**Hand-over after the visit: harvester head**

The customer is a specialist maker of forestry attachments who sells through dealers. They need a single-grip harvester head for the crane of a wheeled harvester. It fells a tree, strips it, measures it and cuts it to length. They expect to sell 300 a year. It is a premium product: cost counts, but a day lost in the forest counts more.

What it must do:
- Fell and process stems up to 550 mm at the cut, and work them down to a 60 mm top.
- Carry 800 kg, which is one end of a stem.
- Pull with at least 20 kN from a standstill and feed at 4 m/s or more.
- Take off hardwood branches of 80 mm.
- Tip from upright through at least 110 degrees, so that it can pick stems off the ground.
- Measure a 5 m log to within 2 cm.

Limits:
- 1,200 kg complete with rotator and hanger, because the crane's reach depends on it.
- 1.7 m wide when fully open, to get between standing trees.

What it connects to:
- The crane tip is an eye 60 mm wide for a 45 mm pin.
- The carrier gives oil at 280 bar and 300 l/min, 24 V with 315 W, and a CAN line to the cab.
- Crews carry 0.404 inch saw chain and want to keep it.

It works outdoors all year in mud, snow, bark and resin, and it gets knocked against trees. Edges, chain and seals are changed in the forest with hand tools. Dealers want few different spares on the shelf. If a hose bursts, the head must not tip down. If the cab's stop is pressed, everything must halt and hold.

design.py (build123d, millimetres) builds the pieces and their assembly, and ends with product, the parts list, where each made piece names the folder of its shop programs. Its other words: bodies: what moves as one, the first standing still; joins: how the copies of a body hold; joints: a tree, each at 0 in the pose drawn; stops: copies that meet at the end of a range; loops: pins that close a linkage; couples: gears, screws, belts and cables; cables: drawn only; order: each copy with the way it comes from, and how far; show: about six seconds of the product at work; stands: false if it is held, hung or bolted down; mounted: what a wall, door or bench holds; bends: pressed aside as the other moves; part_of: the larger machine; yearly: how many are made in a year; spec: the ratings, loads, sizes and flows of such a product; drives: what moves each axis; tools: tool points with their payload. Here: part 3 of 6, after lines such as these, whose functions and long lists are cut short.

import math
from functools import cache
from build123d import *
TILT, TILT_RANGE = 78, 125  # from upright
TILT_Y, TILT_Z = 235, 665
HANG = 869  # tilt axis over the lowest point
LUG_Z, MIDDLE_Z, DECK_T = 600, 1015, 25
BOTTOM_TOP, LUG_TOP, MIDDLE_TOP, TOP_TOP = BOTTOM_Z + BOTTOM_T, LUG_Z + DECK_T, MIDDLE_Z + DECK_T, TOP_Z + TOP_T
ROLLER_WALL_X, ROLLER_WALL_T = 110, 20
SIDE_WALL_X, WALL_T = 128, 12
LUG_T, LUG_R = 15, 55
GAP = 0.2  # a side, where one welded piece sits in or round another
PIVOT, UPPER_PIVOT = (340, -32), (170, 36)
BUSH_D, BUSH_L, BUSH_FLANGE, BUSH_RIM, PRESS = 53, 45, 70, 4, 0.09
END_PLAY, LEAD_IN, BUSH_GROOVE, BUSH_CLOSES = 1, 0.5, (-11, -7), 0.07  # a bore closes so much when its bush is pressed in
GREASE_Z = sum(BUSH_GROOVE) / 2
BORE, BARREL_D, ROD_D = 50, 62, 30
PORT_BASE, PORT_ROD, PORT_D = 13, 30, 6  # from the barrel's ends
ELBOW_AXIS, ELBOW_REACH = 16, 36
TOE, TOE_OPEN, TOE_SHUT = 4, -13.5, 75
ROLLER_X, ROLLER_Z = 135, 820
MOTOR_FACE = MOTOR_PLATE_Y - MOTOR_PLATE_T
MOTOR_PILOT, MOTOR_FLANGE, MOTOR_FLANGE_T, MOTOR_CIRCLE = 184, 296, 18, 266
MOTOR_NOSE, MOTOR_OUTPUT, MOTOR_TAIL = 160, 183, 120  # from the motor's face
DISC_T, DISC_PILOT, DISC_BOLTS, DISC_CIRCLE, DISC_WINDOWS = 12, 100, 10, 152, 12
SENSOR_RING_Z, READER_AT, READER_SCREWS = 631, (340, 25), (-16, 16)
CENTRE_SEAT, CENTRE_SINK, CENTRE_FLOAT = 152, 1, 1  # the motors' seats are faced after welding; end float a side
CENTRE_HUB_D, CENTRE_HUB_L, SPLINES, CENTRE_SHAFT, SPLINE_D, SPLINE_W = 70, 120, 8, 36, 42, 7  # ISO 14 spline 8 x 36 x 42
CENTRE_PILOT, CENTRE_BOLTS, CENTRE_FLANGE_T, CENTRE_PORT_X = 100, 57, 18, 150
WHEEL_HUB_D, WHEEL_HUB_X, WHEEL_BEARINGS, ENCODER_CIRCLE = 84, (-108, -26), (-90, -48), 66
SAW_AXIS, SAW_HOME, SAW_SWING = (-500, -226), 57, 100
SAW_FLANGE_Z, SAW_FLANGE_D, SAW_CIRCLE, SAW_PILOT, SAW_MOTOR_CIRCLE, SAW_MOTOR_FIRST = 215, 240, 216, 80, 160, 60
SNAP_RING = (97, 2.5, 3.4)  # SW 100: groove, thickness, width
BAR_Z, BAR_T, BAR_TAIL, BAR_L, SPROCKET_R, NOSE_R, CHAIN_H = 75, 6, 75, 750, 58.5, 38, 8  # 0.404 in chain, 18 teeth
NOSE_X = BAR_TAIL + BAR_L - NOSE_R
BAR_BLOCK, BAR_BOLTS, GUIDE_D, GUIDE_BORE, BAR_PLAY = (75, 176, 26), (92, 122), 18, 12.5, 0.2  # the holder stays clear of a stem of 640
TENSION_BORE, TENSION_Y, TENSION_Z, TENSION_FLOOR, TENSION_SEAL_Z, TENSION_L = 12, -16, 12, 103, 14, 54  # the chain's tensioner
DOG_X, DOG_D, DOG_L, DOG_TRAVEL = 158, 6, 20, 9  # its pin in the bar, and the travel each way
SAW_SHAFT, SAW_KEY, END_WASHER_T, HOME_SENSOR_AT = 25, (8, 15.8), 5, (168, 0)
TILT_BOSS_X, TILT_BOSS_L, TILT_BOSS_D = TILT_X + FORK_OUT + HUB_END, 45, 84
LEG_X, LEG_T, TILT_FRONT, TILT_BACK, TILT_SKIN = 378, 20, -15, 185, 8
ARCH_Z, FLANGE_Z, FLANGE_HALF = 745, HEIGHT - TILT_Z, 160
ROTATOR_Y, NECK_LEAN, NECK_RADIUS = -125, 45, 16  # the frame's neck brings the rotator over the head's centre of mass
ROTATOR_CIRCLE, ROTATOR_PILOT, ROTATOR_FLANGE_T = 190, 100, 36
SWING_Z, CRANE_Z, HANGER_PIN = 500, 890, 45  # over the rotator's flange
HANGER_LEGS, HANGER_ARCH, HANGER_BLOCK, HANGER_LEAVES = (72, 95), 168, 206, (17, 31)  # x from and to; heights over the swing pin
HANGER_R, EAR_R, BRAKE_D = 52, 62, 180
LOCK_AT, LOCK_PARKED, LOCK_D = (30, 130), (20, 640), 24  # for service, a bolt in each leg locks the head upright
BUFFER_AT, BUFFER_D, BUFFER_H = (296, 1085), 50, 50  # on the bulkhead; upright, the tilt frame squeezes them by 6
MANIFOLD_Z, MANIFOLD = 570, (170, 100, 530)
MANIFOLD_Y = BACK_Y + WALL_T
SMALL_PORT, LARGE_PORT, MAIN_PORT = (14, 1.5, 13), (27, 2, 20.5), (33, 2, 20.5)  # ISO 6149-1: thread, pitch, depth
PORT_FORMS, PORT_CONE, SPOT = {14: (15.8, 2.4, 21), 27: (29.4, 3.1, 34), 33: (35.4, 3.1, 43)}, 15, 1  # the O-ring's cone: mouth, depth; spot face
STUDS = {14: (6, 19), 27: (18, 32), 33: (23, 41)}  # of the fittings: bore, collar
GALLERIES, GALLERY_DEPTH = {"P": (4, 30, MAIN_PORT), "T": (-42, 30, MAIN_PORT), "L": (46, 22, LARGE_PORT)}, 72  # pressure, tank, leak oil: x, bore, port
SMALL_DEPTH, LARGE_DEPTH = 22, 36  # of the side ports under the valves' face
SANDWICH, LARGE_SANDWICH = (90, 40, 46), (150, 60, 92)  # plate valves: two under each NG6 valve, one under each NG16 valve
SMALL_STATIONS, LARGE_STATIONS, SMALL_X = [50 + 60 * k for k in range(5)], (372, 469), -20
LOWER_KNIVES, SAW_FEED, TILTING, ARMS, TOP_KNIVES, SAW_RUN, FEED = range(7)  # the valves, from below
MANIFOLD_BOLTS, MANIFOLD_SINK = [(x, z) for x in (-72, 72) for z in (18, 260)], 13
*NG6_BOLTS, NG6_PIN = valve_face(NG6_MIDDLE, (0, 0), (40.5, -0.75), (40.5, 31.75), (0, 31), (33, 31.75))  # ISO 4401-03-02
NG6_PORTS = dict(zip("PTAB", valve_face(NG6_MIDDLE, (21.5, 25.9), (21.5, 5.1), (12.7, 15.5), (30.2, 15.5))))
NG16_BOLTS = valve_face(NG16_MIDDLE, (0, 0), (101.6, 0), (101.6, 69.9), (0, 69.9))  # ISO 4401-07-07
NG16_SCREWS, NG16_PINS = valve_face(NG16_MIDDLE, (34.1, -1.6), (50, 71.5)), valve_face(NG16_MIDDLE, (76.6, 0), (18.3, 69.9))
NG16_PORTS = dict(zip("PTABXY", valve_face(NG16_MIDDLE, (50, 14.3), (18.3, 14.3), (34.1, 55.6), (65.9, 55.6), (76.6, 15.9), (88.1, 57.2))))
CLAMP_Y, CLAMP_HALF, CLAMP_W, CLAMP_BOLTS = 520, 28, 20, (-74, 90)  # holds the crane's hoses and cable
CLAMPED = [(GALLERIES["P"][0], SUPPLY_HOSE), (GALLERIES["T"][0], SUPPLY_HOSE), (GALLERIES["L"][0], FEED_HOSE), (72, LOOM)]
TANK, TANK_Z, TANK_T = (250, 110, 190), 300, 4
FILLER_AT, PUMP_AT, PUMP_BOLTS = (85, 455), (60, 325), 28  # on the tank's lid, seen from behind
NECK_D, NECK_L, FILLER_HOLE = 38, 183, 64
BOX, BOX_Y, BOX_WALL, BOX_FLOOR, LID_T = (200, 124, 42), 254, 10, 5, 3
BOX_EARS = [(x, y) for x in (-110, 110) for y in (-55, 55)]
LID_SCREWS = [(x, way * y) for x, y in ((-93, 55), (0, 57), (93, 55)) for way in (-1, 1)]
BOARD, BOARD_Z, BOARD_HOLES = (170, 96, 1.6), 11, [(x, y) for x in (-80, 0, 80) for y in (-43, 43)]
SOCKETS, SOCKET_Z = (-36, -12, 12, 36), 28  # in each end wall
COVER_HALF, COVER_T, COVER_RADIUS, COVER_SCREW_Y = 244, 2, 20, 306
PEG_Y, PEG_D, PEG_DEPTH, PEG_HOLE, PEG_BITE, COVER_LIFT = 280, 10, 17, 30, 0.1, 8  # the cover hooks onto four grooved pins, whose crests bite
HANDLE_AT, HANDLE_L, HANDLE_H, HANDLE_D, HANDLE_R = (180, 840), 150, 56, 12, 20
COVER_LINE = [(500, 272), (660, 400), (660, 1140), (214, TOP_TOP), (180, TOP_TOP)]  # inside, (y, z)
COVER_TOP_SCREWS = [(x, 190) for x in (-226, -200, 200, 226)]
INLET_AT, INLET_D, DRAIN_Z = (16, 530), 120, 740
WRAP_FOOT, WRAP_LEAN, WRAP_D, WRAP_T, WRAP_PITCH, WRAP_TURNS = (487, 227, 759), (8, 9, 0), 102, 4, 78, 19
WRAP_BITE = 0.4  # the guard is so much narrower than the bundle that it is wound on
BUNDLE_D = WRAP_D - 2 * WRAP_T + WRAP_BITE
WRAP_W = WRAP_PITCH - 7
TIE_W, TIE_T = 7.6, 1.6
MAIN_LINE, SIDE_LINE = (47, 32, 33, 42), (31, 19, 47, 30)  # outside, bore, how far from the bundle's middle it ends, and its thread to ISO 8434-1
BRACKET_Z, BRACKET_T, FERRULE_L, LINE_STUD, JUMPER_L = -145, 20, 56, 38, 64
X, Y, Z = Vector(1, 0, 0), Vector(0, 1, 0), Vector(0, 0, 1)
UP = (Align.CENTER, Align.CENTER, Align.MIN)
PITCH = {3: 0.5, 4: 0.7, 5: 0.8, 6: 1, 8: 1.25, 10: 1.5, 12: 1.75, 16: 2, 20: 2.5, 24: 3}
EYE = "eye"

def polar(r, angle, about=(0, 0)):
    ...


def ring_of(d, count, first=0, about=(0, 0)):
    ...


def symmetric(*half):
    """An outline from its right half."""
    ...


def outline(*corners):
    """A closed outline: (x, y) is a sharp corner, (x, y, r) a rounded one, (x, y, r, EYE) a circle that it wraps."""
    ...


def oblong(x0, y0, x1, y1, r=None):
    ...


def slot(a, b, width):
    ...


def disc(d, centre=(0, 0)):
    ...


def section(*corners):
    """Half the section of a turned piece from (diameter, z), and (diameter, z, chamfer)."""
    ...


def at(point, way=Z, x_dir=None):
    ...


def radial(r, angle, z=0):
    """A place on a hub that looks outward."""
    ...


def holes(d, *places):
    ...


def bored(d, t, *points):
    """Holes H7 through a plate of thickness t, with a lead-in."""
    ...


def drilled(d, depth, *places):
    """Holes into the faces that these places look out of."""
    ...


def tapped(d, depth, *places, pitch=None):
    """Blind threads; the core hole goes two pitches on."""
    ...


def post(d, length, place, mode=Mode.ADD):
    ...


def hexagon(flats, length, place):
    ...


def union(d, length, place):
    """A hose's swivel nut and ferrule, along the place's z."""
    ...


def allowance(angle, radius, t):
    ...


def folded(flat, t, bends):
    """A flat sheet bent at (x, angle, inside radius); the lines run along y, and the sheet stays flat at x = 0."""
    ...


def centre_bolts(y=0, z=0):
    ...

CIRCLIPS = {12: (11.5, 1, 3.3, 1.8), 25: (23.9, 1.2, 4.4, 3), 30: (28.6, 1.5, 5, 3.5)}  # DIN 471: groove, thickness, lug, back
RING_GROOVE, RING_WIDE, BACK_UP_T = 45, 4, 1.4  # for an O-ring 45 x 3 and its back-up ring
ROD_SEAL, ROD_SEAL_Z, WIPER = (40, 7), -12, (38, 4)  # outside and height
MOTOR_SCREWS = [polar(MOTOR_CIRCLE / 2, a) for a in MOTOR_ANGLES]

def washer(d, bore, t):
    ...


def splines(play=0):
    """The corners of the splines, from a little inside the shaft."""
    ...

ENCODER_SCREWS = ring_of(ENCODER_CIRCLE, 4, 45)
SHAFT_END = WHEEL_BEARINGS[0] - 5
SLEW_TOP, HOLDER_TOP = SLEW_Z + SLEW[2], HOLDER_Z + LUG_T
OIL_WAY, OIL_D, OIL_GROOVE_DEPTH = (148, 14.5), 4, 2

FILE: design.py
# ---------------------------------------------------------------- tilt frame

LEG_OUT, ARCH_TOP, FLANGE_UNDER = LEG_X + LEG_T, ARCH_Z + TILT_SKIN, FLANGE_Z - DECK_T
ROOF = ((LEG_X + 14, ARCH_TOP + 18), (FLANGE_HALF - 8, FLANGE_UNDER - GAP))
ROTATOR_SCREWS = ring_of(ROTATOR_CIRCLE, 6)
KNEE_Z = ARCH_TOP + 12


def neck_reach(z):
    """How far the neck has come forward at this height."""
    return (z - KNEE_Z) * math.tan(math.radians(NECK_LEAN))


def neck_flat(radius, *legs):
    """The flat and the bend of the neck's front or back; x runs up. radius: of the face that looks into the box."""
    lean, width = math.radians(NECK_LEAN), allowance(NECK_LEAN, NECK_RADIUS, TILT_SKIN)
    start = KNEE_Z - radius * math.tan(lean / 2)
    top = start + width + (FLANGE_UNDER - start - (NECK_RADIUS + TILT_SKIN) * math.sin(lean)) / math.cos(lean)
    half = [*legs, (LEG_OUT + 6, start + width + 22, 50), (FLANGE_HALF + 12, top, 10)]
    return outline(*[(z, x, *r) for x, z, *r in symmetric(*half)]), [(start + width / 2, NECK_LEAN, NECK_RADIUS)]


def tilt_front_flat():
    return neck_flat(NECK_RADIUS + TILT_SKIN, (272, ARCH_Z - 14, 70), (272, 380, 60), (LEG_X - 12, 150, 10), (LEG_OUT + 6, 150))


def tilt_back_flat():
    blank, bends = neck_flat(NECK_RADIUS, (LEG_OUT + 6, ARCH_Z - 24))
    with BuildSketch() as flat:
        add(blank)
        add(oblong(840, -90, 1000, 90, 40), mode=Mode.SUBTRACT)
    return flat.sketch, bends


def make_tilt_front():
    flat, bends = tilt_front_flat()
    with BuildPart() as plate:
        add(folded(flat, TILT_SKIN, bends))
    return plate.part


def make_tilt_back():
    flat, bends = tilt_back_flat()
    with BuildPart() as plate:
        add(folded(flat, TILT_SKIN, bends))
    return plate.part


def make_tilt_leg():
    with BuildPart() as leg:
        extrude(outline((0, 0, 60, EYE), (95, 200, 200), (TILT_BACK, 520, 200), (TILT_BACK, KNEE_Z, 8), (TILT_FRONT, KNEE_Z), (TILT_FRONT, 140), (-34, 95, 60)), LEG_T)
        extrude(outline((38, 260, 16, EYE), (118, 560, 26, EYE), (56, 560, 26, EYE)), LEG_T, mode=Mode.SUBTRACT)
        holes(TILT_BOSS_D + 2 * GAP, (0, 0))
        holes(LOCK_D, LOCK_AT, LOCK_PARKED)
    return leg.part


BOSS_NIPPLE = radial(TILT_BOSS_D / 2, 0, -GREASE_Z)


def make_tilt_boss():
    with BuildPart() as boss:
        revolve(section((BUSH_D, 0, LEAD_IN), (TILT_BOSS_D, 0, 1), (TILT_BOSS_D, TILT_BOSS_L, 1), (BUSH_D, TILT_BOSS_L)), Axis.Z)
        drilled(10, 18, BOSS_NIPPLE)
    return boss.part


def make_tilt_arch():
    with BuildPart() as plate:
        extrude(oblong(-LEG_X, TILT_FRONT, LEG_X, TILT_BACK), TILT_SKIN)
        holes(70, (0, 85))
    return plate.part


def make_tilt_roof():
    length = math.dist(*ROOF)
    drop, ends = TILT_SKIN * (ROOF[0][0] - ROOF[1][0]) / length, ((0, ROOF[0][1]), (length, ROOF[1][1]))
    with BuildPart() as plate:
        extrude(outline(*[(x, TILT_FRONT - neck_reach(z - drop)) for x, z in ends], *[(x, TILT_BACK - neck_reach(z)) for x, z in ends[::-1]]), TILT_SKIN)
    return plate.part


def make_rotator_flange():
    reach = neck_reach(FLANGE_UNDER)
    with BuildPart() as plate:
        extrude(outline(*symmetric((50, ROTATOR_Y - 124, 100), (FLANGE_HALF, TILT_FRONT - reach - 14, 15), (FLANGE_HALF, TILT_BACK - reach + 20, 10))), DECK_T)
        bored(ROTATOR_PILOT, DECK_T, (0, ROTATOR_Y))
        holes(16, *[(x, ROTATOR_Y + y) for x, y in ROTATOR_SCREWS])
    return plate.part


MAIN_ENDS, SIDE_ENDS = ring_of(2 * MAIN_LINE[2], 2), ring_of(2 * SIDE_LINE[2], 2, 90)


def make_hose_bracket():
    """The bulkhead on the right leg at which the crane's lines end, about their bundle"""
    lean = math.radians(WRAP_LEAN[1])
    leg = (LEG_OUT - WRAP_FOOT[0] - (BRACKET_Z - BRACKET_T) * math.sin(lean)) / math.cos(lean)
    with BuildPart() as plate:
        extrude(outline((leg, -132), (-34, -132, 12), (*MAIN_ENDS[0], 40, EYE), (*SIDE_ENDS[0], 33, EYE), (*MAIN_ENDS[1], 40, EYE), (leg, -56)), BRACKET_T)
        holes(MAIN_LINE[3] + 1, *MAIN_ENDS)
        holes(SIDE_LINE[3] + 1, *SIDE_ENDS)
    return plate.part


# ---------------------------------------------------------------- valve block, tank, controller and cover

def gallery_end(name, way):
    """way: -1 below, where the crane's hose comes in; 1 above, where it is plugged."""
    return at((GALLERIES[name][0], MANIFOLD[1] - GALLERY_DEPTH, MANIFOLD[2] - SPOT if way > 0 else SPOT), Z * way, Y)


def work_port(station, side):
    """side: 0 port A, on the left; 1 port B, on the right."""
    way, small = 2 * side - 1, station < SAW_RUN
    z = [*SMALL_STATIONS, *LARGE_STATIONS][station] + (NG6_PORTS if small else NG16_PORTS)["A"][1]
    return at((way * (MANIFOLD[0] / 2 - SPOT), MANIFOLD[1] - (SMALL_DEPTH if small else LARGE_DEPTH), z), X * way, -Y * way)


WORK_PORTS = [*[(SMALL_PORT, 7)] * 5, (LARGE_PORT, 20), (MAIN_PORT, 24)]  # by station, with the bore behind each
DRAIN_PORT = at((GALLERIES["L"][0], SPOT, DRAIN_Z - MANIFOLD_Z), -Y, X)


def manifold_ports():
    """The valve block's threaded ports as (place on the spot face, port)."""
    return [*[(gallery_end(name, way), port) for name, (_, _, port) in GALLERIES.items() for way in (-1, 1)], (DRAIN_PORT, LARGE_PORT),
            *[(work_port(station, side), port) for station, (port, _) in enumerate(WORK_PORTS) for side in (0, 1)]]


def port_seat(port):
    """(diameter, z) down the O-ring's cone and the chamfer under it, from the spot face."""
    (mouth, depth, _), core = PORT_FORMS[port[0]], port[0] - port[1]
    foot = mouth - 2 * depth * math.tan(math.radians(PORT_CONE))
    return (mouth, 0), (foot, -depth), (core, -depth - (foot - core) / 2)


def manifold_ways():
    """The valve block's holes as (place, diameter, depth, pitch if tapped). y runs from the back wall to the valves."""
    def thread(place, d, pitch, depth):
        return [(place, d - pitch, depth + 2 * pitch, None), (place, d, depth, pitch)]

    def to_gallery(start, name, d, lower=0, short=4):
        way = start - Vector(GALLERIES[name][0], deep - GALLERY_DEPTH, start.Z - lower)
        return at(start + way.normalized() * 2, way), d, round(way.length + 2 - short), None

    wide, deep, long = MANIFOLD
    ways = [(at((x, deep, z), Y), d, depth, None) for x, z in MANIFOLD_BOLTS for d, depth in ((13.5, deep), (20, MANIFOLD_SINK))]
    ways += [(gallery_end(name, way), d, long / 2 - SPOT, None) for name, (_, d, _) in GALLERIES.items() for way in (-1, 1)]
    ways += [way for place, port in manifold_ports() for way in thread(place, *port)]
    small = [(SMALL_X, z, NG6_PORTS, 7, {5: NG6_BOLTS}, 9, [NG6_PIN], SMALL_DEPTH) for z in SMALL_STATIONS]
    large = [(0, z, NG16_PORTS, 17.5, {10: NG16_BOLTS, 6: NG16_SCREWS}, 18, NG16_PINS, LARGE_DEPTH) for z in LARGE_STATIONS]
    for station, (x0, z0, ports, d, screws, tap, pins, under) in enumerate(small + large):
        mouths = {name: Vector(x0 + x, deep, z0 + z) for name, (x, z) in ports.items()}
        ways += [way for size, points in screws.items() for x, z in points for way in thread(at((x0 + x, deep, z0 + z), Y), size, PITCH[size], tap)]
        ways += [(at((x0 + x, deep, z0 + z), Y), 4, 8, None) for x, z in pins]
        ways += [to_gallery(mouths[name], name, d) for name in "PT"]
        if "X" in ports:  # the pilot's supply, and its drain, which passes under the way from B
            ways += [to_gallery(mouths["X"], "P", 6, 20, 9), to_gallery(mouths["Y"], "L", 6, 52, 9)]
        for side, name in enumerate("AB"):
            port = work_port(station, side)
            ways += [(at(mouths[name], Y), d, under + 2, None), (port, WORK_PORTS[station][1], abs(port.position.X - mouths[name].X) + 2, None)]
    return ways


def make_valve_block():
    with BuildPart() as block:
        Box(*MANIFOLD, align=(Align.CENTER, Align.MIN, Align.MIN))
        for place, port in manifold_ports():
            face, (*cone, (core, end)) = PORT_FORMS[port[0]][2], port_seat(port)
            revolve(place * section((0, SPOT), (face, SPOT), (face, 0), *cone, (core, end), (0, end)), Axis(place), mode=Mode.SUBTRACT)
        for place, d, depth, _ in manifold_ways():
            drilled(d, depth, place)
    return block.part


def make_hose_shelf():
    """Over the tank, from the back wall."""
    left, right, end = CLAMP_BOLTS[0] - 16, CLAMP_BOLTS[1] + 16, CLAMP_Y + 18
    with BuildPart() as shelf:
        extrude(outline((left, MANIFOLD_Y), (right, MANIFOLD_Y), (right, end, 12), (left, end, 12)), LUG_T)
        extrude(oblong(left + 30, MANIFOLD_Y + 25, right - 30, TANK_LID_Y - 10, 20), LUG_T, mode=Mode.SUBTRACT)
        holes(10, *[(x, CLAMP_Y) for x in CLAMP_BOLTS])
    return shelf.part


CLAMP_HOLES = [at((x, CLAMP_HALF, CLAMP_W / 2), Y) for x in CLAMP_BOLTS]


def make_hose_clamp():
    """One half; it meets the other on y = 0."""
    left, right = CLAMP_BOLTS[0] - 12, CLAMP_BOLTS[1] + 12
    with BuildPart() as clamp:
        extrude(outline((left, 0), (right, 0), (right, CLAMP_HALF, 3), (left, CLAMP_HALF, 3)), CLAMP_W)
        for x, d in CLAMPED:
            holes(d - 0.4, (x, 0))
        drilled(11, CLAMP_HALF, *CLAMP_HOLES)
    return clamp.part


TANK_RADIUS = 6
TANK_BEND = allowance(90, TANK_RADIUS, TANK_T)
TANK_KNEE = TANK[0] / 2 - TANK_T - TANK_RADIUS
TANK_BENDS = [(way * (TANK_KNEE + TANK_BEND / 2), 90, TANK_RADIUS) for way in (1, -1)]
TANK_LID_T, TANK_LID_Y, TANK_TOP, FILLER_DEPTH = 15, MANIFOLD_Y + TANK[1], TANK_Z + TANK[2], 12


def flat_tank():
    half = TANK_KNEE + TANK_BEND + TANK[2] - TANK_T - TANK_RADIUS
    return oblong(-half, 0, half, TANK[1])


def make_tank():
    """Top and sides; the frame's back wall closes it."""
    with BuildPart() as shell:
        add(folded(flat_tank(), TANK_T, TANK_BENDS))
    return shell.part


def make_tank_floor():
    with BuildPart() as floor:
        extrude(oblong(-TANK[0] / 2 - 5, MANIFOLD_Y, TANK[0] / 2 + 5, TANK_LID_Y), TANK_T)
    return floor.part


PUMP_SCREWS = [at((PUMP_AT[0] + way * PUMP_BOLTS, PUMP_AT[1], TANK_LID_T)) for way in (-1, 1)]


def make_tank_lid():
    """The tank's back, and its top while the head lies."""
    with BuildPart() as lid:
        extrude(oblong(-TANK[0] / 2 - 10, TANK_Z - 10, TANK[0] / 2 + 10, TANK_TOP + 6, 8), TANK_LID_T)
        holes(25, FILLER_AT)
        holes(16, PUMP_AT)
        tapped(6, 8, *PUMP_SCREWS)
    return lid.part


def make_filler_neck():
    thread, pitch, _ = LARGE_PORT
    with BuildPart() as neck:
        Cylinder(NECK_D / 2, NECK_L, align=UP)
        holes(thread - pitch, (0, 0))
        drilled(thread, FILLER_DEPTH + 2 * pitch, at((0, 0, NECK_L)))
    return neck.part


BOX_EAR_T, BOX_EAR_X, BOX_LEDGE, BOX_RIB, BOX_CORNER, SOCKET_THREAD = 6, 118, 15, 10, 8.5, 16
BOX_POCKET = (BOX[0] - 2 * BOX_WALL, BOX[1] - 2 * BOX_WALL)
SOCKET_HOLES = [at((way * BOX[0] / 2, y, SOCKET_Z), X * way) for way in (-1, 1) for y in SOCKETS]


def make_controller_box():
    long, wide, high = BOX
    x, y = BOX_POCKET[0] / 2, BOX_POCKET[1] / 2
    with BuildPart() as box:
        extrude(oblong(-long / 2, -wide / 2, long / 2, wide / 2), high)
        extrude(oblong(-BOX_EAR_X, -wide / 2, BOX_EAR_X, wide / 2), BOX_EAR_T)
        extrude(Pos(0, 0, BOARD_Z) * oblong(-x, -y, x, y, BOX_CORNER), high, mode=Mode.SUBTRACT)
        for way in (-1, 1):  # the board lies on two ledges and a rib
            extrude(Pos(0, 0, BOX_FLOOR) * oblong(way * BOX_RIB / 2, -y, way * (x - BOX_LEDGE), y, BOX_CORNER), high, mode=Mode.SUBTRACT)
        holes(6.6, *BOX_EARS)
        tapped(4, 10, *[at((*p, high)) for p in LID_SCREWS])
        tapped(3, 7, *[at((*p, BOARD_Z)) for p in BOARD_HOLES])
        drilled(SOCKET_THREAD, BOX_WALL + 1, *SOCKET_HOLES)
    return box.part

GASKET_T, GASKET_SET = 1.5, 1.2  # free, and under the lid


def make_box_gasket():
    with BuildPart() as gasket:
        extrude(oblong(-BOX[0] / 2, -BOX[1] / 2, BOX[0] / 2, BOX[1] / 2, 3), GASKET_T)
        extrude(oblong(-BOX_POCKET[0] / 2, -BOX_POCKET[1] / 2, BOX_POCKET[0] / 2, BOX_POCKET[1] / 2, BOX_CORNER), GASKET_T, mode=Mode.SUBTRACT)
        holes(4.5, *LID_SCREWS)
    return gasket.part


def make_box_lid():
    with BuildPart() as lid:
        extrude(oblong(-BOX[0] / 2, -BOX[1] / 2, BOX[0] / 2, BOX[1] / 2, 3), LID_T)
        holes(4.5, *LID_SCREWS)
    return lid.part


def make_controller_board():
    with BuildPart() as board:
        Box(*BOARD, align=UP)
        holes(3.2, *BOARD_HOLES)
    return board.part


COVER_MIDDLE = (COVER_LINE[1][1] + COVER_LINE[2][1]) / 2
INLET = (INLET_AT[1] - COVER_MIDDLE, -INLET_AT[0])


def cover_flat():
    """The cover's back, unfolded, and its bends; x runs up from the middle of the upright part."""
    bends, ends = [], []
    for way, points in ((1, COVER_LINE[2:]), (-1, COVER_LINE[1::-1])):
        points, x = [Vector(COVER_LINE[1][0], COVER_MIDDLE), *(Vector(*p) for p in points)], 0
        for a, b, c in zip(points, points[1:], points[2:]):
            angle = (b - a).get_angle(c - b)
            short, width = COVER_RADIUS * math.tan(math.radians(angle / 2)), allowance(angle, COVER_RADIUS, COVER_T)
            x += (b - a).length - short
            bends.append((way * (x + width / 2), angle, COVER_RADIUS))
            x += width - short
        ends.append(way * (x + (points[-1] - points[-2]).length))
    half = COVER_HALF + COVER_T + 3
    with BuildSketch() as flat:
        add(oblong(ends[1], -half, ends[0], half, 6))
        for x, y in COVER_TOP_SCREWS:
            add(disc(9, (ends[0] - (y - COVER_LINE[-1][0]), x)), mode=Mode.SUBTRACT)
        add(slot(INLET, (ends[1], INLET[1]), INLET_D), mode=Mode.SUBTRACT)  # open, so that the cover comes off with the hoses in place
        add(disc(FILLER_HOLE, (FILLER_AT[1] - COVER_MIDDLE, FILLER_AT[0])), mode=Mode.SUBTRACT)
    return flat.sketch, bends


def make_cover_back():
    flat, bends = cover_flat()
    with BuildPart() as cover:
        add(folded(flat, COVER_T, bends))
    return cover.part


def make_cover_side():
    first, *corners, last = COVER_LINE
    with BuildPart() as side:
        extrude(outline(first, *[(*p, COVER_RADIUS) for p in corners], (207, last[1]), (212, 1075, 15), (262, 1058, 10), (262, 470, 30), (365, first[1], 20)), COVER_T)
        holes(11, *[(COVER_SCREW_Y, z + DECK_T / 2) for z in (LUG_Z, MIDDLE_Z)])
        for z in (LUG_Z + DECK_T / 2, MIDDLE_Z + DECK_T / 2):  # hooks
            extrude(slot((PEG_Y, z), (PEG_Y, z - COVER_LIFT), PEG_D + 0.6), COVER_T, mode=Mode.SUBTRACT)
            extrude(slot((PEG_Y - 30, z - COVER_LIFT), (PEG_Y, z - COVER_LIFT), PEG_D + 2), COVER_T, mode=Mode.SUBTRACT)
    return side.part


def make_cover_handle():
    half = HANDLE_L / 2
    with BuildPart() as handle:
        with BuildLine(Plane.XZ):
            FilletPolyline((-half, 0), (-half, HANDLE_H), (half, HANDLE_H), (half, 0), radius=HANDLE_R)
        with BuildSketch(Pos(-half, 0)):
            Circle(HANDLE_D / 2)
        sweep()
    return handle.part


# ---------------------------------------------------------------- bought parts

def shank(d, length):
    return section((0, -length), (d, -length, min(0.6, 0.12 * d)), (d, 0), (0, 0))


def socket_screw(d, length):
    """ISO 4762."""
    head, key = {3: (5.5, 2.5), 4: (7, 3), 5: (8.5, 4), 6: (10, 5), 8: (13, 6), 10: (16, 8), 12: (18, 10), 16: (24, 14)}[d]
    with BuildPart() as screw:
        revolve(shank(d, length), Axis.Z)
        revolve(section((0, 0), (head, 0), (head, d, 0.1 * d), (0, d)), Axis.Z)
        extrude(Pos(0, 0, 0.45 * d) * outline(*ring_of(key / math.cos(math.pi / 6), 6)), d, mode=Mode.SUBTRACT)
    return screw.part


def hex_bolt(d, length):
    """ISO 4017."""
    flats, head = {10: (16, 6.4), 12: (18, 7.5), 16: (24, 10), 20: (30, 12.5), 24: (36, 15)}[d]
    with BuildPart() as bolt:
        revolve(shank(d, length), Axis.Z)
        hexagon(flats, head, Location())
    return bolt.part


def make_holder_screw():
    """ISO 10642 M8 x 55."""
    with BuildPart() as screw:
        revolve(section((0, -55), (8, -55, 0.8), (8, -4.96), (17.9, 0), (0, 0)), Axis.Z)
        extrude(outline(*ring_of(5.8, 6)), -3.5, mode=Mode.SUBTRACT)
    return screw.part


def circlip(d):
    groove, t, lug, back = CIRCLIPS[d]
    inner, gap = groove / 2, 0.14 * d
    with BuildPart() as ring:
        with BuildSketch():
            add(disc(2 * (inner + 0.8 * back), (0, 0.2 * back)))
            with Locations((0, -0.6 * inner)):
                Rectangle(gap + 1.6 * lug, inner + lug, align=(Align.CENTER, Align.MAX))
            Circle(inner + lug, mode=Mode.INTERSECT)
            Circle(inner, mode=Mode.SUBTRACT)
            Rectangle(gap, inner + 2 * lug, align=(Align.CENTER, Align.MAX), mode=Mode.SUBTRACT)
        extrude(amount=t)
    return ring.part


def make_snap_ring():
    groove, t, wide = SNAP_RING
    with BuildPart() as ring:
        revolve(section((groove, 0), (groove + 2 * wide, 0), (groove + 2 * wide, t), (groove, t)), Axis.Z, 352)
    return ring.part


def sleeve(bore, d, length):
    with BuildPart() as bush:
        revolve(section((bore, 0), (d, 0, 0.6), (d, length, 0.6), (bore, length)), Axis.Z)
    return bush.part


def make_o_ring():
    with BuildPart() as ring:
        Torus(RING_GROOVE / 2 + 1.5, 1.5)
    return ring.part


def make_back_up_ring():
    """Cut through, so that it opens over the gland."""
    with BuildPart() as ring:
        revolve(section((RING_GROOVE, 0), (BORE, 0), (BORE, BACK_UP_T), (RING_GROOVE, BACK_UP_T)), Axis.Z, 359.5)
    return ring.part


def piston_seal(bore, groove, wide):
    """Double-acting, drawn at its free size."""
    half, d, edge = wide * 3 / 7, bore + round(0.145 * (bore - groove), 1), wide / 7
    with BuildPart() as seal:
        revolve(section((groove, -half, edge), (d, -half, 2 * edge), (d, half, 2 * edge), (groove, half, edge)), Axis.Z)
    return seal.part


def make_rod_seal():
    """A U-cup at its free size, with its lips toward -z."""
    d, high = ROD_SEAL
    with BuildPart() as seal:
        revolve(section((35, 3.2), (33, 0), (30.4, 0), (ROD_D - 1.2, 1.3), (ROD_D, high), (d, high), (d + 1.2, 1.3), (39.6, 0), (37, 0)), Axis.Z)
    return seal.part


def make_wiper():
    """At its free size, with its lip toward z."""
    d, high = WIPER
    with BuildPart() as wiper:
        revolve(section((32, 0), (d + 0.2, 0, 0.4), (d + 0.2, high), (ROD_D - 1, high), (ROD_D - 1, high - 1)), Axis.Z)
    return wiper.part


def make_grease_nipple():
    with BuildPart() as nipple:
        revolve(section((0, -5.5), (10, -5.5, 0.5), (10, 0), (6, 0), (6, 3), (4.2, 6), (6.5, 8), (4, 10.5), (0, 10.5)), Axis.Z)
        hexagon(11, 3, Location())
    return nipple.part


def make_port_elbow():
    """Welded over a hole in a barrel; the hose leaves along x."""
    with BuildPart() as elbow:
        revolve(section((PORT_D, 0), (14, 0), (20, 4), (20, ELBOW_AXIS + 10, 2), (0, ELBOW_AXIS + 10), (0, ELBOW_AXIS), (PORT_D, ELBOW_AXIS)), Axis.Z)
        post(12, 14, at((0, 0, ELBOW_AXIS), X))
        union(14, ELBOW_REACH - 12, at((12, 0, ELBOW_AXIS), X))
        drilled(PORT_D, ELBOW_REACH + 2, at((ELBOW_REACH, 0, ELBOW_AXIS), X))
    return elbow.part


def make_burst_valve():
    """A port elbow with a cartridge that snaps shut if its hose fails."""
    elbow = make_port_elbow()
    with BuildPart() as valve:
        add(elbow)
        hexagon(14, 7, Pos(0, 0, ELBOW_AXIS + 10))
    return valve.part


SMALL_END, LARGE_END, DRAIN_END = (15, 32), (26, 40), (12, 26)  # a hose end's diameter and length
TWIN_BODY, TWIN_APART = 1.3, 0.75  # a Y piece, in diameters: length of its body; from its middle to each end
COLLAR_H, NUT_L, SWEEP_R, SWEEP_TURN = 10, 20, 45, 25  # the large ends are swept through 90 degrees, and point down and forward


def stud(port):
    """ISO 6149-2, without its O-ring; the collar stands on z = 0."""
    (thread, _, depth), (bore, collar) = port, STUDS[port[0]]
    revolve(section((bore, 2 - depth), (thread, 2 - depth, 0.8), (thread, 0), (collar - 0.2, 0), (collar - 0.2, 3), (bore, 3)), Axis.Z)
    hexagon(collar, COLLAR_H - 3, Pos(0, 0, 3))


def hose_end(end, branch=0):
    """Where a hose end begins on its adapter, and where the hose leaves it. branch: -1 or 1 on a Y piece."""
    d, length = end
    foot = Pos(branch * TWIN_APART * d, 0, COLLAR_H + abs(branch) * TWIN_BODY * d)
    return foot, foot * (at((0, SWEEP_R + length, NUT_L + SWEEP_R), Y) if end == LARGE_END else Pos(0, 0, length))


def adapter(port, end, ends=1):
    """Screws into the valve block; with two ends, they lie side by side along x."""
    d, length = end
    with BuildPart() as part:
        stud(port)
        if ends == 2:
            extrude(Pos(0, 0, COLLAR_H) * slot((-TWIN_APART * d, 0), (TWIN_APART * d, 0), 1.3 * d), TWIN_BODY * d)
        for foot, tip in [hose_end(end, branch) for branch in ((0,) if ends == 1 else (-1, 1))]:
            if end == LARGE_END:
                hexagon(30, NUT_L, foot)
                revolve(foot * Pos(0, 0, NUT_L) * disc(20), Axis(foot.position + Vector(0, SWEEP_R, NUT_L), -X), 90)
                post(d, length, tip * Pos(0, 0, -length))
            else:
                union(d, length, foot)
    return part.part


DRAIN_ENDS = [radial(11, angle, z) for angle, z in ((180, 78), (0, 78), (270, 66), (180, 54), (0, 54))]  # left, right, down, left, right


def make_drain_cross():
    with BuildPart() as cross:
        stud(LARGE_PORT)
        extrude(Pos(0, 0, COLLAR_H) * oblong(-11, -11, 11, 11), 80)
        for place in DRAIN_ENDS:
            union(*DRAIN_END, place)
    return cross.part


OILER_REACH = 16


def make_oil_fitting():
    with BuildPart() as fitting:
        revolve(section((4, -7), (10, -7, 0.5), (10, 0), (4, 0)), Axis.Z)
        union(10, OILER_REACH, Location())
    return fitting.part


def make_spiral_guard():
    path = Helix(WRAP_PITCH, WRAP_PITCH, WRAP_D / 2 - WRAP_T)
    with BuildPart() as wrap:
        band = Plane.XZ * oblong(WRAP_D / 2 - WRAP_T, 0, WRAP_D / 2, WRAP_W)
        turn = sweep(band, path, is_frenet=True, mode=Mode.PRIVATE)
        add([Pos(0, 0, k * WRAP_PITCH) * turn for k in range(WRAP_TURNS)], clean=False)
    return wrap.part


def make_bundle_tie():
    """Drawn tight round the four lines at each end of the guard, which would creep along them"""
    def round_lines(out):
        return outline(*[(*polar((BUNDLE_D - d) / 2, 90 * k), d / 2 + out, EYE) for k, (d, *_) in enumerate(2 * [MAIN_LINE, SIDE_LINE])])

    with BuildPart() as tie:
        extrude(round_lines(TIE_T - WRAP_BITE / 2), TIE_W)
        extrude(oblong(BUNDLE_D / 2, -6, BUNDLE_D / 2 + 7, 6, 1), TIE_W)
        extrude(round_lines(-WRAP_BITE / 2), TIE_W, mode=Mode.SUBTRACT)
    return tie.part


def crane_line(d, bore, end_x, thread):
    """Comes down inside the spiral guard, and swings out to its bulkhead end; in the bundle's coordinates."""
    x, ferrule, foot = (BUNDLE_D - d) / 2, BRACKET_Z + FERRULE_L, Pos(end_x, 0, BRACKET_Z)
    with BuildPart() as line:
        with BuildLine(Plane.XZ):
            outward = TangentArc((x, 0), ((x + end_x) / 2, ferrule / 2), tangent=(0, -1))
            TangentArc(outward @ 1, (end_x, ferrule), tangent=outward % 1)
        sweep(disc(d, (x, 0)))
        post(d, WRAP_PITCH * (WRAP_TURNS + 2), Pos(x, 0))
        drilled(bore, WRAP_PITCH * (WRAP_TURNS + 2), Pos(x, 0, WRAP_PITCH * (WRAP_TURNS + 2)))
        post(d + 5, FERRULE_L, foot)
        hexagon(d + 7, 12, foot * Rot(0, 0, 30))
        revolve(foot * shank(thread, LINE_STUD), Axis(foot))
    return line.part


def jumper_end(d, thread):
    """The nut of a hose or cable from the head, which draws a bulkhead end tight in its bracket."""
    with BuildPart() as end:
        hexagon(thread + 8, 28, Location())
        post(d + 6, JUMPER_L, Location())
        drilled(thread, LINE_STUD - BRACKET_T + 4, at((0, 0, 0), -Z))
    return end.part


def make_edge_guard():
    """A rubber angle, laid round the hoses' slot; in the cover's coordinates."""
    end = (INLET[0] - 115, INLET[1])
    with BuildPart() as guard:
        extrude(slot(INLET, end, INLET_D + 20), -4)
        extrude(slot(INLET, end, INLET_D), COVER_T + 5)
        extrude(slot(INLET, end, INLET_D - 8), 10, both=True, mode=Mode.SUBTRACT)
        extrude(oblong(end[0] - INLET_D, end[1] - INLET_D, end[0], end[1] + INLET_D), 10, both=True, mode=Mode.SUBTRACT)
    return guard.part


SHELF_Z = TANK_TOP + 6
CLAMP_Z = SHELF_Z + LUG_T + CLAMP_HALF
SUPPLY_AXIS, SUPPLY_REACH = MANIFOLD_Z + SPOT - CLAMP_Z, 90


def supply_elbow(port):
    """The hose leaves along x."""
    bore, d = STUDS[port[0]]
    axis = at((0, 0, SUPPLY_AXIS), X, Z)
    with BuildPart() as elbow:
        stud(port)
        revolve(section((0, COLLAR_H), (d - 3, COLLAR_H), (d - 3, SUPPLY_AXIS + d / 2, 4), (0, SUPPLY_AXIS + d / 2)), Axis.Z)
        post(d - 9, 28, axis)
        hexagon(d, 22, axis * Pos(0, 0, 26))
        post(d - 1, SUPPLY_REACH - 26, axis * Pos(0, 0, 26))
        drilled(bore - 1, SUPPLY_REACH + 4, axis * Pos(0, 0, SUPPLY_REACH))
        drilled(bore, SUPPLY_AXIS, Pos(0, 0, SUPPLY_AXIS + 2))
    return elbow.part


def gallery_plug(port):
    """ISO 6149-4, without its O-ring."""
    (thread, _, depth), collar = port, STUDS[port[0]][1] - 0.2
    with BuildPart() as plug:
        revolve(section((0, 4.5 - depth), (thread, 4.5 - depth, 1), (thread, 0), (collar, 0), (collar, 6, 1), (0, 6)), Axis.Z)
        extrude(Pos(0, 0, 6) * outline(*ring_of(thread / 2, 6)), -11, mode=Mode.SUBTRACT)
    return plug.part


def make_tilt_buffer():
    with BuildPart() as buffer:
        revolve(section((0, 0), (BUFFER_D, 0), (BUFFER_D, BUFFER_H, 2), (0, BUFFER_H)), Axis.Z)
        revolve(shank(10, WALL_T), Axis.Z)
    return buffer.part


def make_filler_plug():
    with BuildPart() as plug:
        revolve(shank(LARGE_PORT[0], FILLER_DEPTH), Axis.Z)
        hexagon(36, 14, Location())
    return plug.part


SIDE_PORTS = [at((-38, y, -MOTOR_TAIL - 20), -X) for y in (-22, 22)] + [at((22, 0, -MOTOR_TAIL - 48), -X)]  # A, B and drain
MOTOR_END, CENTRE_END, ROTATOR_END = (26, 36), (26, 22), (15, 40)


def make_side_motor():
    """Radial piston motor, flange on z = 0, shaft along z."""
    with BuildPart() as case:
        revolve(section((0, -MOTOR_TAIL), (MOTOR_PILOT - 14, -MOTOR_TAIL, 8), (MOTOR_PILOT - 14, -30), (MOTOR_PILOT, -24), (MOTOR_PILOT, 0), (MOTOR_FLANGE, 0, 1),
                        (MOTOR_FLANGE, MOTOR_FLANGE_T, 2), (232, MOTOR_FLANGE_T), (232, 112, 6), (190, 130), (190, MOTOR_NOSE, 3), (90.2, MOTOR_NOSE), (90.2, 40), (0, 40)), Axis.Z)
        holes(17.5, *MOTOR_SCREWS)
        holes(110, *[polar(174, way * 132.5) for way in (-1, 1)])  # the flange is scalloped between its groups of bolts
        extrude(Pos(0, 0, -MOTOR_TAIL) * oblong(-40, -42, 0, 42, 4), -38)
        extrude(Pos(0, 0, -MOTOR_TAIL) * oblong(22, -10, 42, 10, 3), -58)
        for port in SIDE_PORTS[:2]:
            union(*MOTOR_END, port)
        union(*DRAIN_END, SIDE_PORTS[2])
        union(30, 96, at((-154, 106, 28), (*polar(1, -16), 0)))  # flushing valve
    return case.part


def make_side_motor_shaft():
    with BuildPart() as shaft:
        revolve(section((0, 40.5), (90, 40.5), (90, MOTOR_NOSE + 1), (186, MOTOR_NOSE + 1, 1), (186, MOTOR_OUTPUT, 1), (DISC_PILOT - 0.1, MOTOR_OUTPUT),
                        (DISC_PILOT - 0.1, MOTOR_OUTPUT + DISC_T + 4, 2), (5, MOTOR_OUTPUT + DISC_T + 4), (0, MOTOR_OUTPUT + DISC_T)), Axis.Z)
        holes(16, *ring_of(DISC_CIRCLE, DISC_BOLTS))
    return shaft.part


CENTRE_PORTS = [at((72, y, CENTRE_PORT_X), X) for y in (-19, 19)] + [at((66, 0, 60), X)]  # A, B and drain
CENTRE_FACE = ROLLER_WALL_X + ROLLER_WALL_T - CENTRE_SINK


def make_centre_motor():
    """Flange on z = 0, body along z, ports on top at x."""
    with BuildPart() as case:
        revolve(section((55.2, -16), (CENTRE_PILOT - 0.1, -16, 1), (CENTRE_PILOT - 0.1, 0), (134, 0), (134, 92), (131, 93), (134, 94), (134, 124), (0, 124), (0, 60), (70.4, 60),
                        (70.4, 39.8), (55.2, 39.8)), Axis.Z)
        extrude(oblong(-72, -72, 72, 72, 14), CENTRE_FLANGE_T)
        extrude(Pos(0, 0, 124) * oblong(-60, -60, 60, 60, 42), 50)
        extrude(Pos(0, 0, CENTRE_PORT_X - 20) * oblong(50, -38, 72, 38, 3), 40)
        holes(13.5, *centre_bolts())
        drilled(55.2, 30, at((0, 0, 25)))
        for port in CENTRE_PORTS[:2]:
            union(*CENTRE_END, port)
        union(*DRAIN_END, CENTRE_PORTS[2])
    return case.part


def keyed_shaft(d, key, low, high):
    """A shaft end with its parallel key DIN 6885 toward x, which bears on both flanks."""
    post(d - 0.04, high - low, at((0, 0, low)))
    extrude(Pos(0, 0, low + 3) * oblong(0, -key[0] / 2, key[1] - 0.3, key[0] / 2), high - low - 5)


def make_centre_motor_shaft():
    shoulder = CENTRE_HUB_L / 2 + CENTRE_FLOAT - CENTRE_FACE
    with BuildPart() as shaft:
        post(55, 59.5 - shoulder, at((0, 0, shoulder)))
        post(70, 19.5, at((0, 0, 40)))  # its bearing in the case
        post(CENTRE_SHAFT - 0.04, 56, at((0, 0, shoulder), -Z))
        extrude(Pos(0, 0, shoulder) * outline(*splines(0.03)), -54)
    return shaft.part


SAW_PORTS = [at((78, y, 316), X + Z) for y in (18, 54)] + [at((56, 0, 280), X)]
SAW_NOSE_Z, SAW_SCREW_Z = 125, 308


def make_saw_motor():
    """Bent-axis motor with its ported block, in the saw's coordinates."""
    top = BOTTOM_TOP + 18
    with BuildPart() as case:
        revolve(section((32.2, SAW_NOSE_Z), (64, SAW_NOSE_Z, 2), (64, 160), (SAW_PILOT - 0.1, 170), (SAW_PILOT - 0.1, BOTTOM_TOP), (188, BOTTOM_TOP), (188, top, 2),
                        (116, top), (114, 290), (0, 290), (0, 230), (32.2, 230)), Axis.Z)
        extrude(Pos(0, 0, 288) * outline((-88, 62, 4), (-104, -2, 20), (-84, -46, 20), (-40, -84, 12), (30, -78, 30), (112, -8, 6), (112, 74, 6)), 38)
        hexagon(30, 24, at((2, -72, 307), -Y))  # brake valve
        for p in ring_of(SAW_MOTOR_CIRCLE, 4, SAW_MOTOR_FIRST):  # the screws' heads lie in open recesses
            post(27, SAW_SCREW_Z - top, at((*p, top)))
            extrude(Pos(0, 0, SAW_SCREW_Z) * slot(p, (1.5 * p[0], 1.5 * p[1]), 32), 20, mode=Mode.SUBTRACT)
            holes(13.5, p)
        for port in SAW_PORTS[:2]:
            union(*MOTOR_END, port)
        union(*DRAIN_END, SAW_PORTS[2])
    return case.part


SPROCKET_Z = (BAR_Z - 8, BAR_Z + 22)


def make_saw_motor_shaft():
    with BuildPart() as shaft:
        post(32, 229.5 - SPROCKET_Z[1], at((0, 0, SPROCKET_Z[1])))
        keyed_shaft(SAW_SHAFT, SAW_KEY, SPROCKET_Z[0] + 1, SPROCKET_Z[1])
        drilled(10, 24, at((0, 0, SPROCKET_Z[0] + 1), -Z))
    return shaft.part


def make_sprocket():
    low, high = SPROCKET_Z
    with BuildPart() as wheel:
        revolve(section((SAW_SHAFT, low), (2 * SPROCKET_R, low, 1), (2 * SPROCKET_R, BAR_Z + 8, 1), (48, BAR_Z + 8), (48, high, 1), (SAW_SHAFT, high)), Axis.Z)
        extrude(Pos(0, 0, low) * oblong(0, -SAW_KEY[0] / 2, SAW_KEY[1], SAW_KEY[0] / 2), high - low, mode=Mode.SUBTRACT)
        holes(9, *ring_of(96, 18))  # pockets of the drive links
    return wheel.part


def chain_line(out):
    return outline((0, 0, SPROCKET_R + out, EYE), (NOSE_X, 0, NOSE_R + out, EYE))


def make_saw_bar():
    with BuildPart() as bar:
        extrude(chain_line(-0.05), BAR_T / 2, both=True)
        extrude(oblong(-70, -70, BAR_TAIL, 70), BAR_T, both=True, mode=Mode.SUBTRACT)
        extrude(disc(2 * NOSE_R + 2, (NOSE_X, 0)), 1.2, both=True, mode=Mode.SUBTRACT)
        extrude(disc(30, (NOSE_X, 0)), 1.2, both=True)
        extrude(slot((BAR_TAIL, 0), (BAR_BOLTS[1] + DOG_TRAVEL + 1, 0), GUIDE_D + BAR_PLAY), BAR_T, both=True, mode=Mode.SUBTRACT)
        holes(DOG_D + 0.1, (DOG_X, TENSION_Y))
        holes(OIL_D + 2, OIL_WAY)
    return bar.part


def make_nose_wheel():
    return washer(2 * NOSE_R, 30.1, 2.2)


def make_saw_chain():
    """Cutters stand out left and right in turn."""
    path, count = chain_line(CHAIN_H - 1).outer_wire(), 46
    with BuildPart() as chain:
        extrude(chain_line(CHAIN_H), 3.5, both=True)
        extrude(chain_line(0), 3.5, both=True, mode=Mode.SUBTRACT)
        with Locations(*[at(path @ (k / count) + Z * (1.8 if k % 2 else -1.8), Z, path % (k / count)) for k in range(count)]):
            Box(14, 9, 5.2)
    return chain.part


def bearing_ring(bore, d, width):
    return washer(d, bore, width)


ENCODER_LEAD = at((38, 0, WHEEL_HUB_X[0] - 4.2), X)


def make_encoder():
    """Closes the wheel's hub and holds its bearings; z is the body's x."""
    face = WHEEL_HUB_X[0]
    with BuildPart() as case:
        revolve(section((0, face - 8), (WHEEL_HUB_D - 2, face - 8, 1), (WHEEL_HUB_D - 2, face), (46.9, face), (46.9, WHEEL_BEARINGS[0]), (42, WHEEL_BEARINGS[0]),
                        (42, SHAFT_END - 1.5), (0, SHAFT_END - 1.5)), Axis.Z)
        holes(5.5, *[(*p, face) for p in ENCODER_SCREWS])
        post(7, 14, ENCODER_LEAD)
    return case.part


def proximity_switch(length):
    """M18 x 1, its face on z = 0, with an M12 plug."""
    with BuildPart() as switch:
        revolve(section((0, 0), (18, 0, 0.5), (18, length), (14, length), (14, length + 24, 1), (0, length + 24)), Axis.Z)
    return switch.part


HOME_SWITCH_Z, HOME_SWITCH_L, TILT_SWITCH_L, SWITCH_NUT_T = HOLDER_TOP + 4, 100, 45, 4


def make_switch_nut():
    with BuildPart() as nut:
        hexagon(24, SWITCH_NUT_T, Location())
        holes(18, (0, 0))
    return nut.part


def make_reader():
    """Reads the magnetic ring on the right arm's hub."""
    with BuildPart() as reader:
        extrude(oblong(-24, -8, 24, 8, 3), 16)
        holes(5.5, *[(x, 0) for x in READER_SCREWS])
    return reader.part


def valve_body(size, large=False):
    with BuildPart() as body:
        Box(*size, align=(Align.CENTER, Align.MIN, Align.CENTER))
        for d, bolts in ((11, NG16_BOLTS), (6.6, NG16_SCREWS)) if large else ((5.5, NG6_BOLTS),):
            drilled(d, size[1], *[at((x, size[1], z), Y) for x, z in bolts])
    return body.part


SMALL_VALVE, LARGE_VALVE, SPOOL_Y, PILOT_Y = (66, 42, 46), (128, 45, 92), 24, 104
COIL_X, PLUG_Y, PLUG, SMALL_GRIP = 62, 30, 28, 32


def solenoids(y):
    """Two coils with their plugs, on a valve's spool axis."""
    for way in (-1, 1):
        post(44, 58, at((way * SMALL_VALVE[0] / 2, y, 0), X * way))
        post(24, 72, at((way * SMALL_VALVE[0] / 2, y, 0), X * way))
        with Locations((way * COIL_X, y + PLUG_Y, 0)):
            Box(PLUG, PLUG, PLUG)


def make_small_valve():
    with BuildPart() as valve:
        add(valve_body(SMALL_VALVE))
        drilled(9.5, SMALL_VALVE[1] - SMALL_GRIP, *[at((x, SMALL_VALVE[1], z), Y) for x, z in NG6_BOLTS])
        solenoids(SPOOL_Y)
    return valve.part


def sandwich_valve(size, *ends):
    """A plate valve, with a locked setting screw at these ends."""
    with BuildPart() as valve:
        add(valve_body(size, large=size == LARGE_SANDWICH))
        for way in ends:
            union(0.45 * size[1], 0.6 * size[1], at((way * size[0] / 2, size[1] / 2 + 2, 0), X * way))
    return valve.part


PLATE_PLUG = (-109, 1.5 * SANDWICH[1])  # the plate valves' plugs stand in one row: x, and height over the block


def solenoid_sandwich(layer):
    """A plate valve with a coil at its left end; layer 0 lies on the block."""
    x, y = PLATE_PLUG
    with BuildPart() as valve:
        add(valve_body(SANDWICH))
        post(36, 70, at((-SANDWICH[0] / 2, SANDWICH[1] / 2, 0), -X))
        extrude(oblong(x - PLUG / 2, 12, x + PLUG / 2, y + PLUG / 2 + 8 - layer * SANDWICH[1]), 20, both=True)
    return valve.part


def make_large_valve():
    with BuildPart() as valve:
        add(valve_body(LARGE_VALVE, large=True))
        with Locations((0, 42, 0)):
            Box(208, 72, 50)  # spool housing and end caps
        with Locations((0, PILOT_Y - 3, 0)):
            Box(SMALL_VALVE[0], 48, SMALL_VALVE[2])  # pilot valve
        solenoids(PILOT_Y)
    return valve.part


PUMP_OUTLET, PUMP_END, PUMP_PLUG = at((0, 18, 14), Y), (10, 26), at((0, 26, 34), Y)


def make_oil_pump():
    with BuildPart() as pump:
        extrude(slot((-PUMP_BOLTS, 0), (PUMP_BOLTS, 0), 20), 6)
        holes(6.6, (-PUMP_BOLTS, 0), (PUMP_BOLTS, 0))
        post(40, 46, Location())
        post(10, TANK_LID_T + TANK[1] - 8, at((0, 0, 0), -Z))  # suction pipe, to the corner that is lowest upright and lying
        union(*PUMP_END, PUMP_OUTLET)
        with Locations(PUMP_PLUG):
            Box(16, 16, 20)
    return pump.part


SOCKET_REACH = 20


def plug_socket(d):
    """A round socket with its plug, for an M16 x 1.5 hole."""
    with BuildPart() as socket:
        revolve(shank(SOCKET_THREAD, BOX_WALL), Axis.Z)
        hexagon(19, 4, Location())
        post(d, SOCKET_REACH, Location())
    return socket.part


ROTATOR_CASE_Z, ROTATOR_RING_Z, ROTATOR_LID_Z, ROTATOR_TOP = 100, 178, 255, 296
ROTATOR_PORTS = [at((x, 112, 216), Y) for x in (-22, 22)]


def make_rotator_shaft():
    """Its flange stands on z = 0."""
    with BuildPart() as shaft:
        revolve(section((0, -8), (ROTATOR_PILOT - 0.1, -8, 1), (ROTATOR_PILOT - 0.1, 0), (232, 0, 2), (232, ROTATOR_FLANGE_T, 4), (156, ROTATOR_FLANGE_T),
                        (150, ROTATOR_CASE_Z - 1), (110, ROTATOR_CASE_Z - 1), (110, 200), (130, 200), (130, 230), (0, 230)), Axis.Z)
        holes(17.5, *ROTATOR_SCREWS)
    return shaft.part


def make_rotator():
    """The case, with its ring of tie bolts and the ears for the hanger."""
    ring, lid, top = ROTATOR_RING_Z, ROTATOR_LID_Z, ROTATOR_TOP
    with BuildPart(mode=Mode.PRIVATE) as ears:
        for x, t, r in ((HANGER_LEGS[1] + 1, 22, EAR_R), (HANGER_LEGS[0] - 21, 14, EAR_R - 4)):
            extrude(Plane.YZ.offset(x) * outline((-44, top - 24), (44, top - 24), (0, SWING_Z, r, EYE)), t)
        fillet(ears.edges().filter_by(Axis.X, reverse=True), 4)
        mirror(about=Plane.YZ)
    with BuildPart() as case:
        revolve(section((110.2, ROTATOR_CASE_Z), (160, ROTATOR_CASE_Z), (160, 111), (236, 117, 3), (236, ring, 5), (178, ring), (178, lid), (232, lid, 2), (232, top, 6), (0, top),
                        (0, 230.5), (130.4, 230.5), (130.4, 199.8), (110.2, 199.8)), Axis.Z)
        for p in ring_of(206, 14):
            post(13, lid - ring + 1, at((*p, ring - 0.5)))
        extrude(Pos(0, 0, top) * outline(*symmetric((74, -92, 12), (96, 0), (74, 92, 12))), 46)
        extrude(Pos(0, 0, top) * oblong(-26, -96, 26, 96, 8), 72)
        drilled(12, 10, *[at((x, -92, top + 30), -Y) for x in (-54, 54)])  # plugs
        add(ears.part)
        drilled(HANGER_PIN, 240, at((120, 0, SWING_Z), X))
        extrude(Pos(0, 0, 196) * oblong(-40, 80, 40, 112, 3), 40)
        for port in ROTATOR_PORTS:
            union(*ROTATOR_END, port)
    return case.part


CRANE_BOSS = HANGER_R + 20


def make_hanger():
    """A cast link: an arched fork with brake leaves below, a ribbed and pocketed head above; the swing pin lies on the x axis."""
    rise, (inner, outer), r, front = CRANE_Z - SWING_Z, HANGER_LEGS, HANGER_R, HANGER_R + 14
    with BuildPart(mode=Mode.PRIVATE) as block:
        extrude(Plane.XZ * outline(*symmetric((35, HANGER_BLOCK, 7), (37, HANGER_ARCH + 4, 7), (66, HANGER_ARCH + 4, 7), (50, 214, 50), (48, 320, 90), (0, rise, 58, EYE))), front, both=True)
        fillet(block.edges().filter_by(Axis.Y, reverse=True), 6)
    with BuildPart() as link:
        extrude(Plane.XZ * outline(*symmetric((inner, HANGER_ARCH, 44), (inner, 0), (outer, 0), (outer, 150, 90), (87, 200, 90), (102, 300, 200), (98, rise + 56, 70))), r, both=True)
        fillet(link.edges().filter_by(Axis.Y, reverse=True).filter_by_position(Axis.Z, 1, 2 * rise), 10)
        for way in (-1, 1):
            revolve(Plane.XY * outline((way * inner, 0), (way * inner, -r, 10), (way * outer, -r, 10), (way * outer, 0)), Axis.X, 180)
            extrude(Plane.YZ.offset(way * HANGER_LEAVES[0]) * outline((0, 0, BRAKE_D / 2 - 1, EYE), (r + 8, HANGER_BLOCK + 4), (-r - 8, HANGER_BLOCK + 4)), way * (HANGER_LEAVES[1] - HANGER_LEAVES[0]))
            for y in (-r, r):
                for z in (206, 254, 302):  # pockets between slanted ribs
                    extrude(Plane.XZ.offset(y) * slot((way * 66, z), (way * 102, z + 76), 16), 16, both=True, mode=Mode.SUBTRACT)
        add(block.part)
        extrude(Plane.XZ * oblong(-HANGER_LEAVES[0], 0, HANGER_LEAVES[0], HANGER_BLOCK), front, both=True, mode=Mode.SUBTRACT)
        post(76, 2 * CRANE_BOSS, at((0, -CRANE_BOSS, rise), Y))
        extrude(Plane.XZ * oblong(-78, HANGER_BLOCK + 24, 78, rise + 100, 30), 32, both=True, mode=Mode.SUBTRACT)  # takes the crane's tip
        drilled(38, 2 * front, at((0, front, 268), Y))
        drilled(12, 8, *[at((way * (inner + outer) / 2, -r, 92), -Y) for way in (-1, 1)])  # wells for the grease nipples
        drilled(HANGER_PIN + 0.1, 200, at((100, 0, 0), X))
        drilled(HANGER_PIN + 0.1, 2 * CRANE_BOSS, at((0, CRANE_BOSS, rise), Y))
    return link.part


def make_swing_pin():
    """The hanger's lower pin with the brake discs that it carries, along z."""
    with BuildPart() as pin:
        post(HANGER_PIN, 236, at((0, 0, -118)))
        post(BRAKE_D, 2 * HANGER_LEAVES[0], at((0, 0, -HANGER_LEAVES[0])))
        for way in (-1, 1):
            post(BRAKE_D, 13, at((0, 0, way * HANGER_LEAVES[1]), Z * way))
            post(56, 4, at((0, 0, way * 118), Z * way))
            hexagon(30, 13, at((0, 0, way * 118), Z * way))
    return pin.part


def make_crane_pin():
    with BuildPart() as pin:
        post(HANGER_PIN, 2 * CRANE_BOSS, at((0, 0, -CRANE_BOSS)))
        for z in (-CRANE_BOSS - 8, CRANE_BOSS):
            post(66, 8, at((0, 0, z)))
    return pin.part


# ---------------------------------------------------------------- places

TILT_FRAME = Pos(0, 0, HANG)
BODY = TILT_FRAME * Rot(TILT, 0, 0) * Pos(0, -TILT_Y, -TILT_Z)
ROTATOR = TILT_FRAME * Pos(0, ROTATOR_Y, FLANGE_Z)
SAW = BODY * Pos(*SAW_AXIS) * Rot(0, 0, SAW_HOME)
ARM = Pos(*PIVOT) * Rot(0, 0, -TOE)  # the right one, in the body
MOTOR = ARM * at((ROLLER_X, MOTOR_FACE, ROLLER_Z), -Y, X)
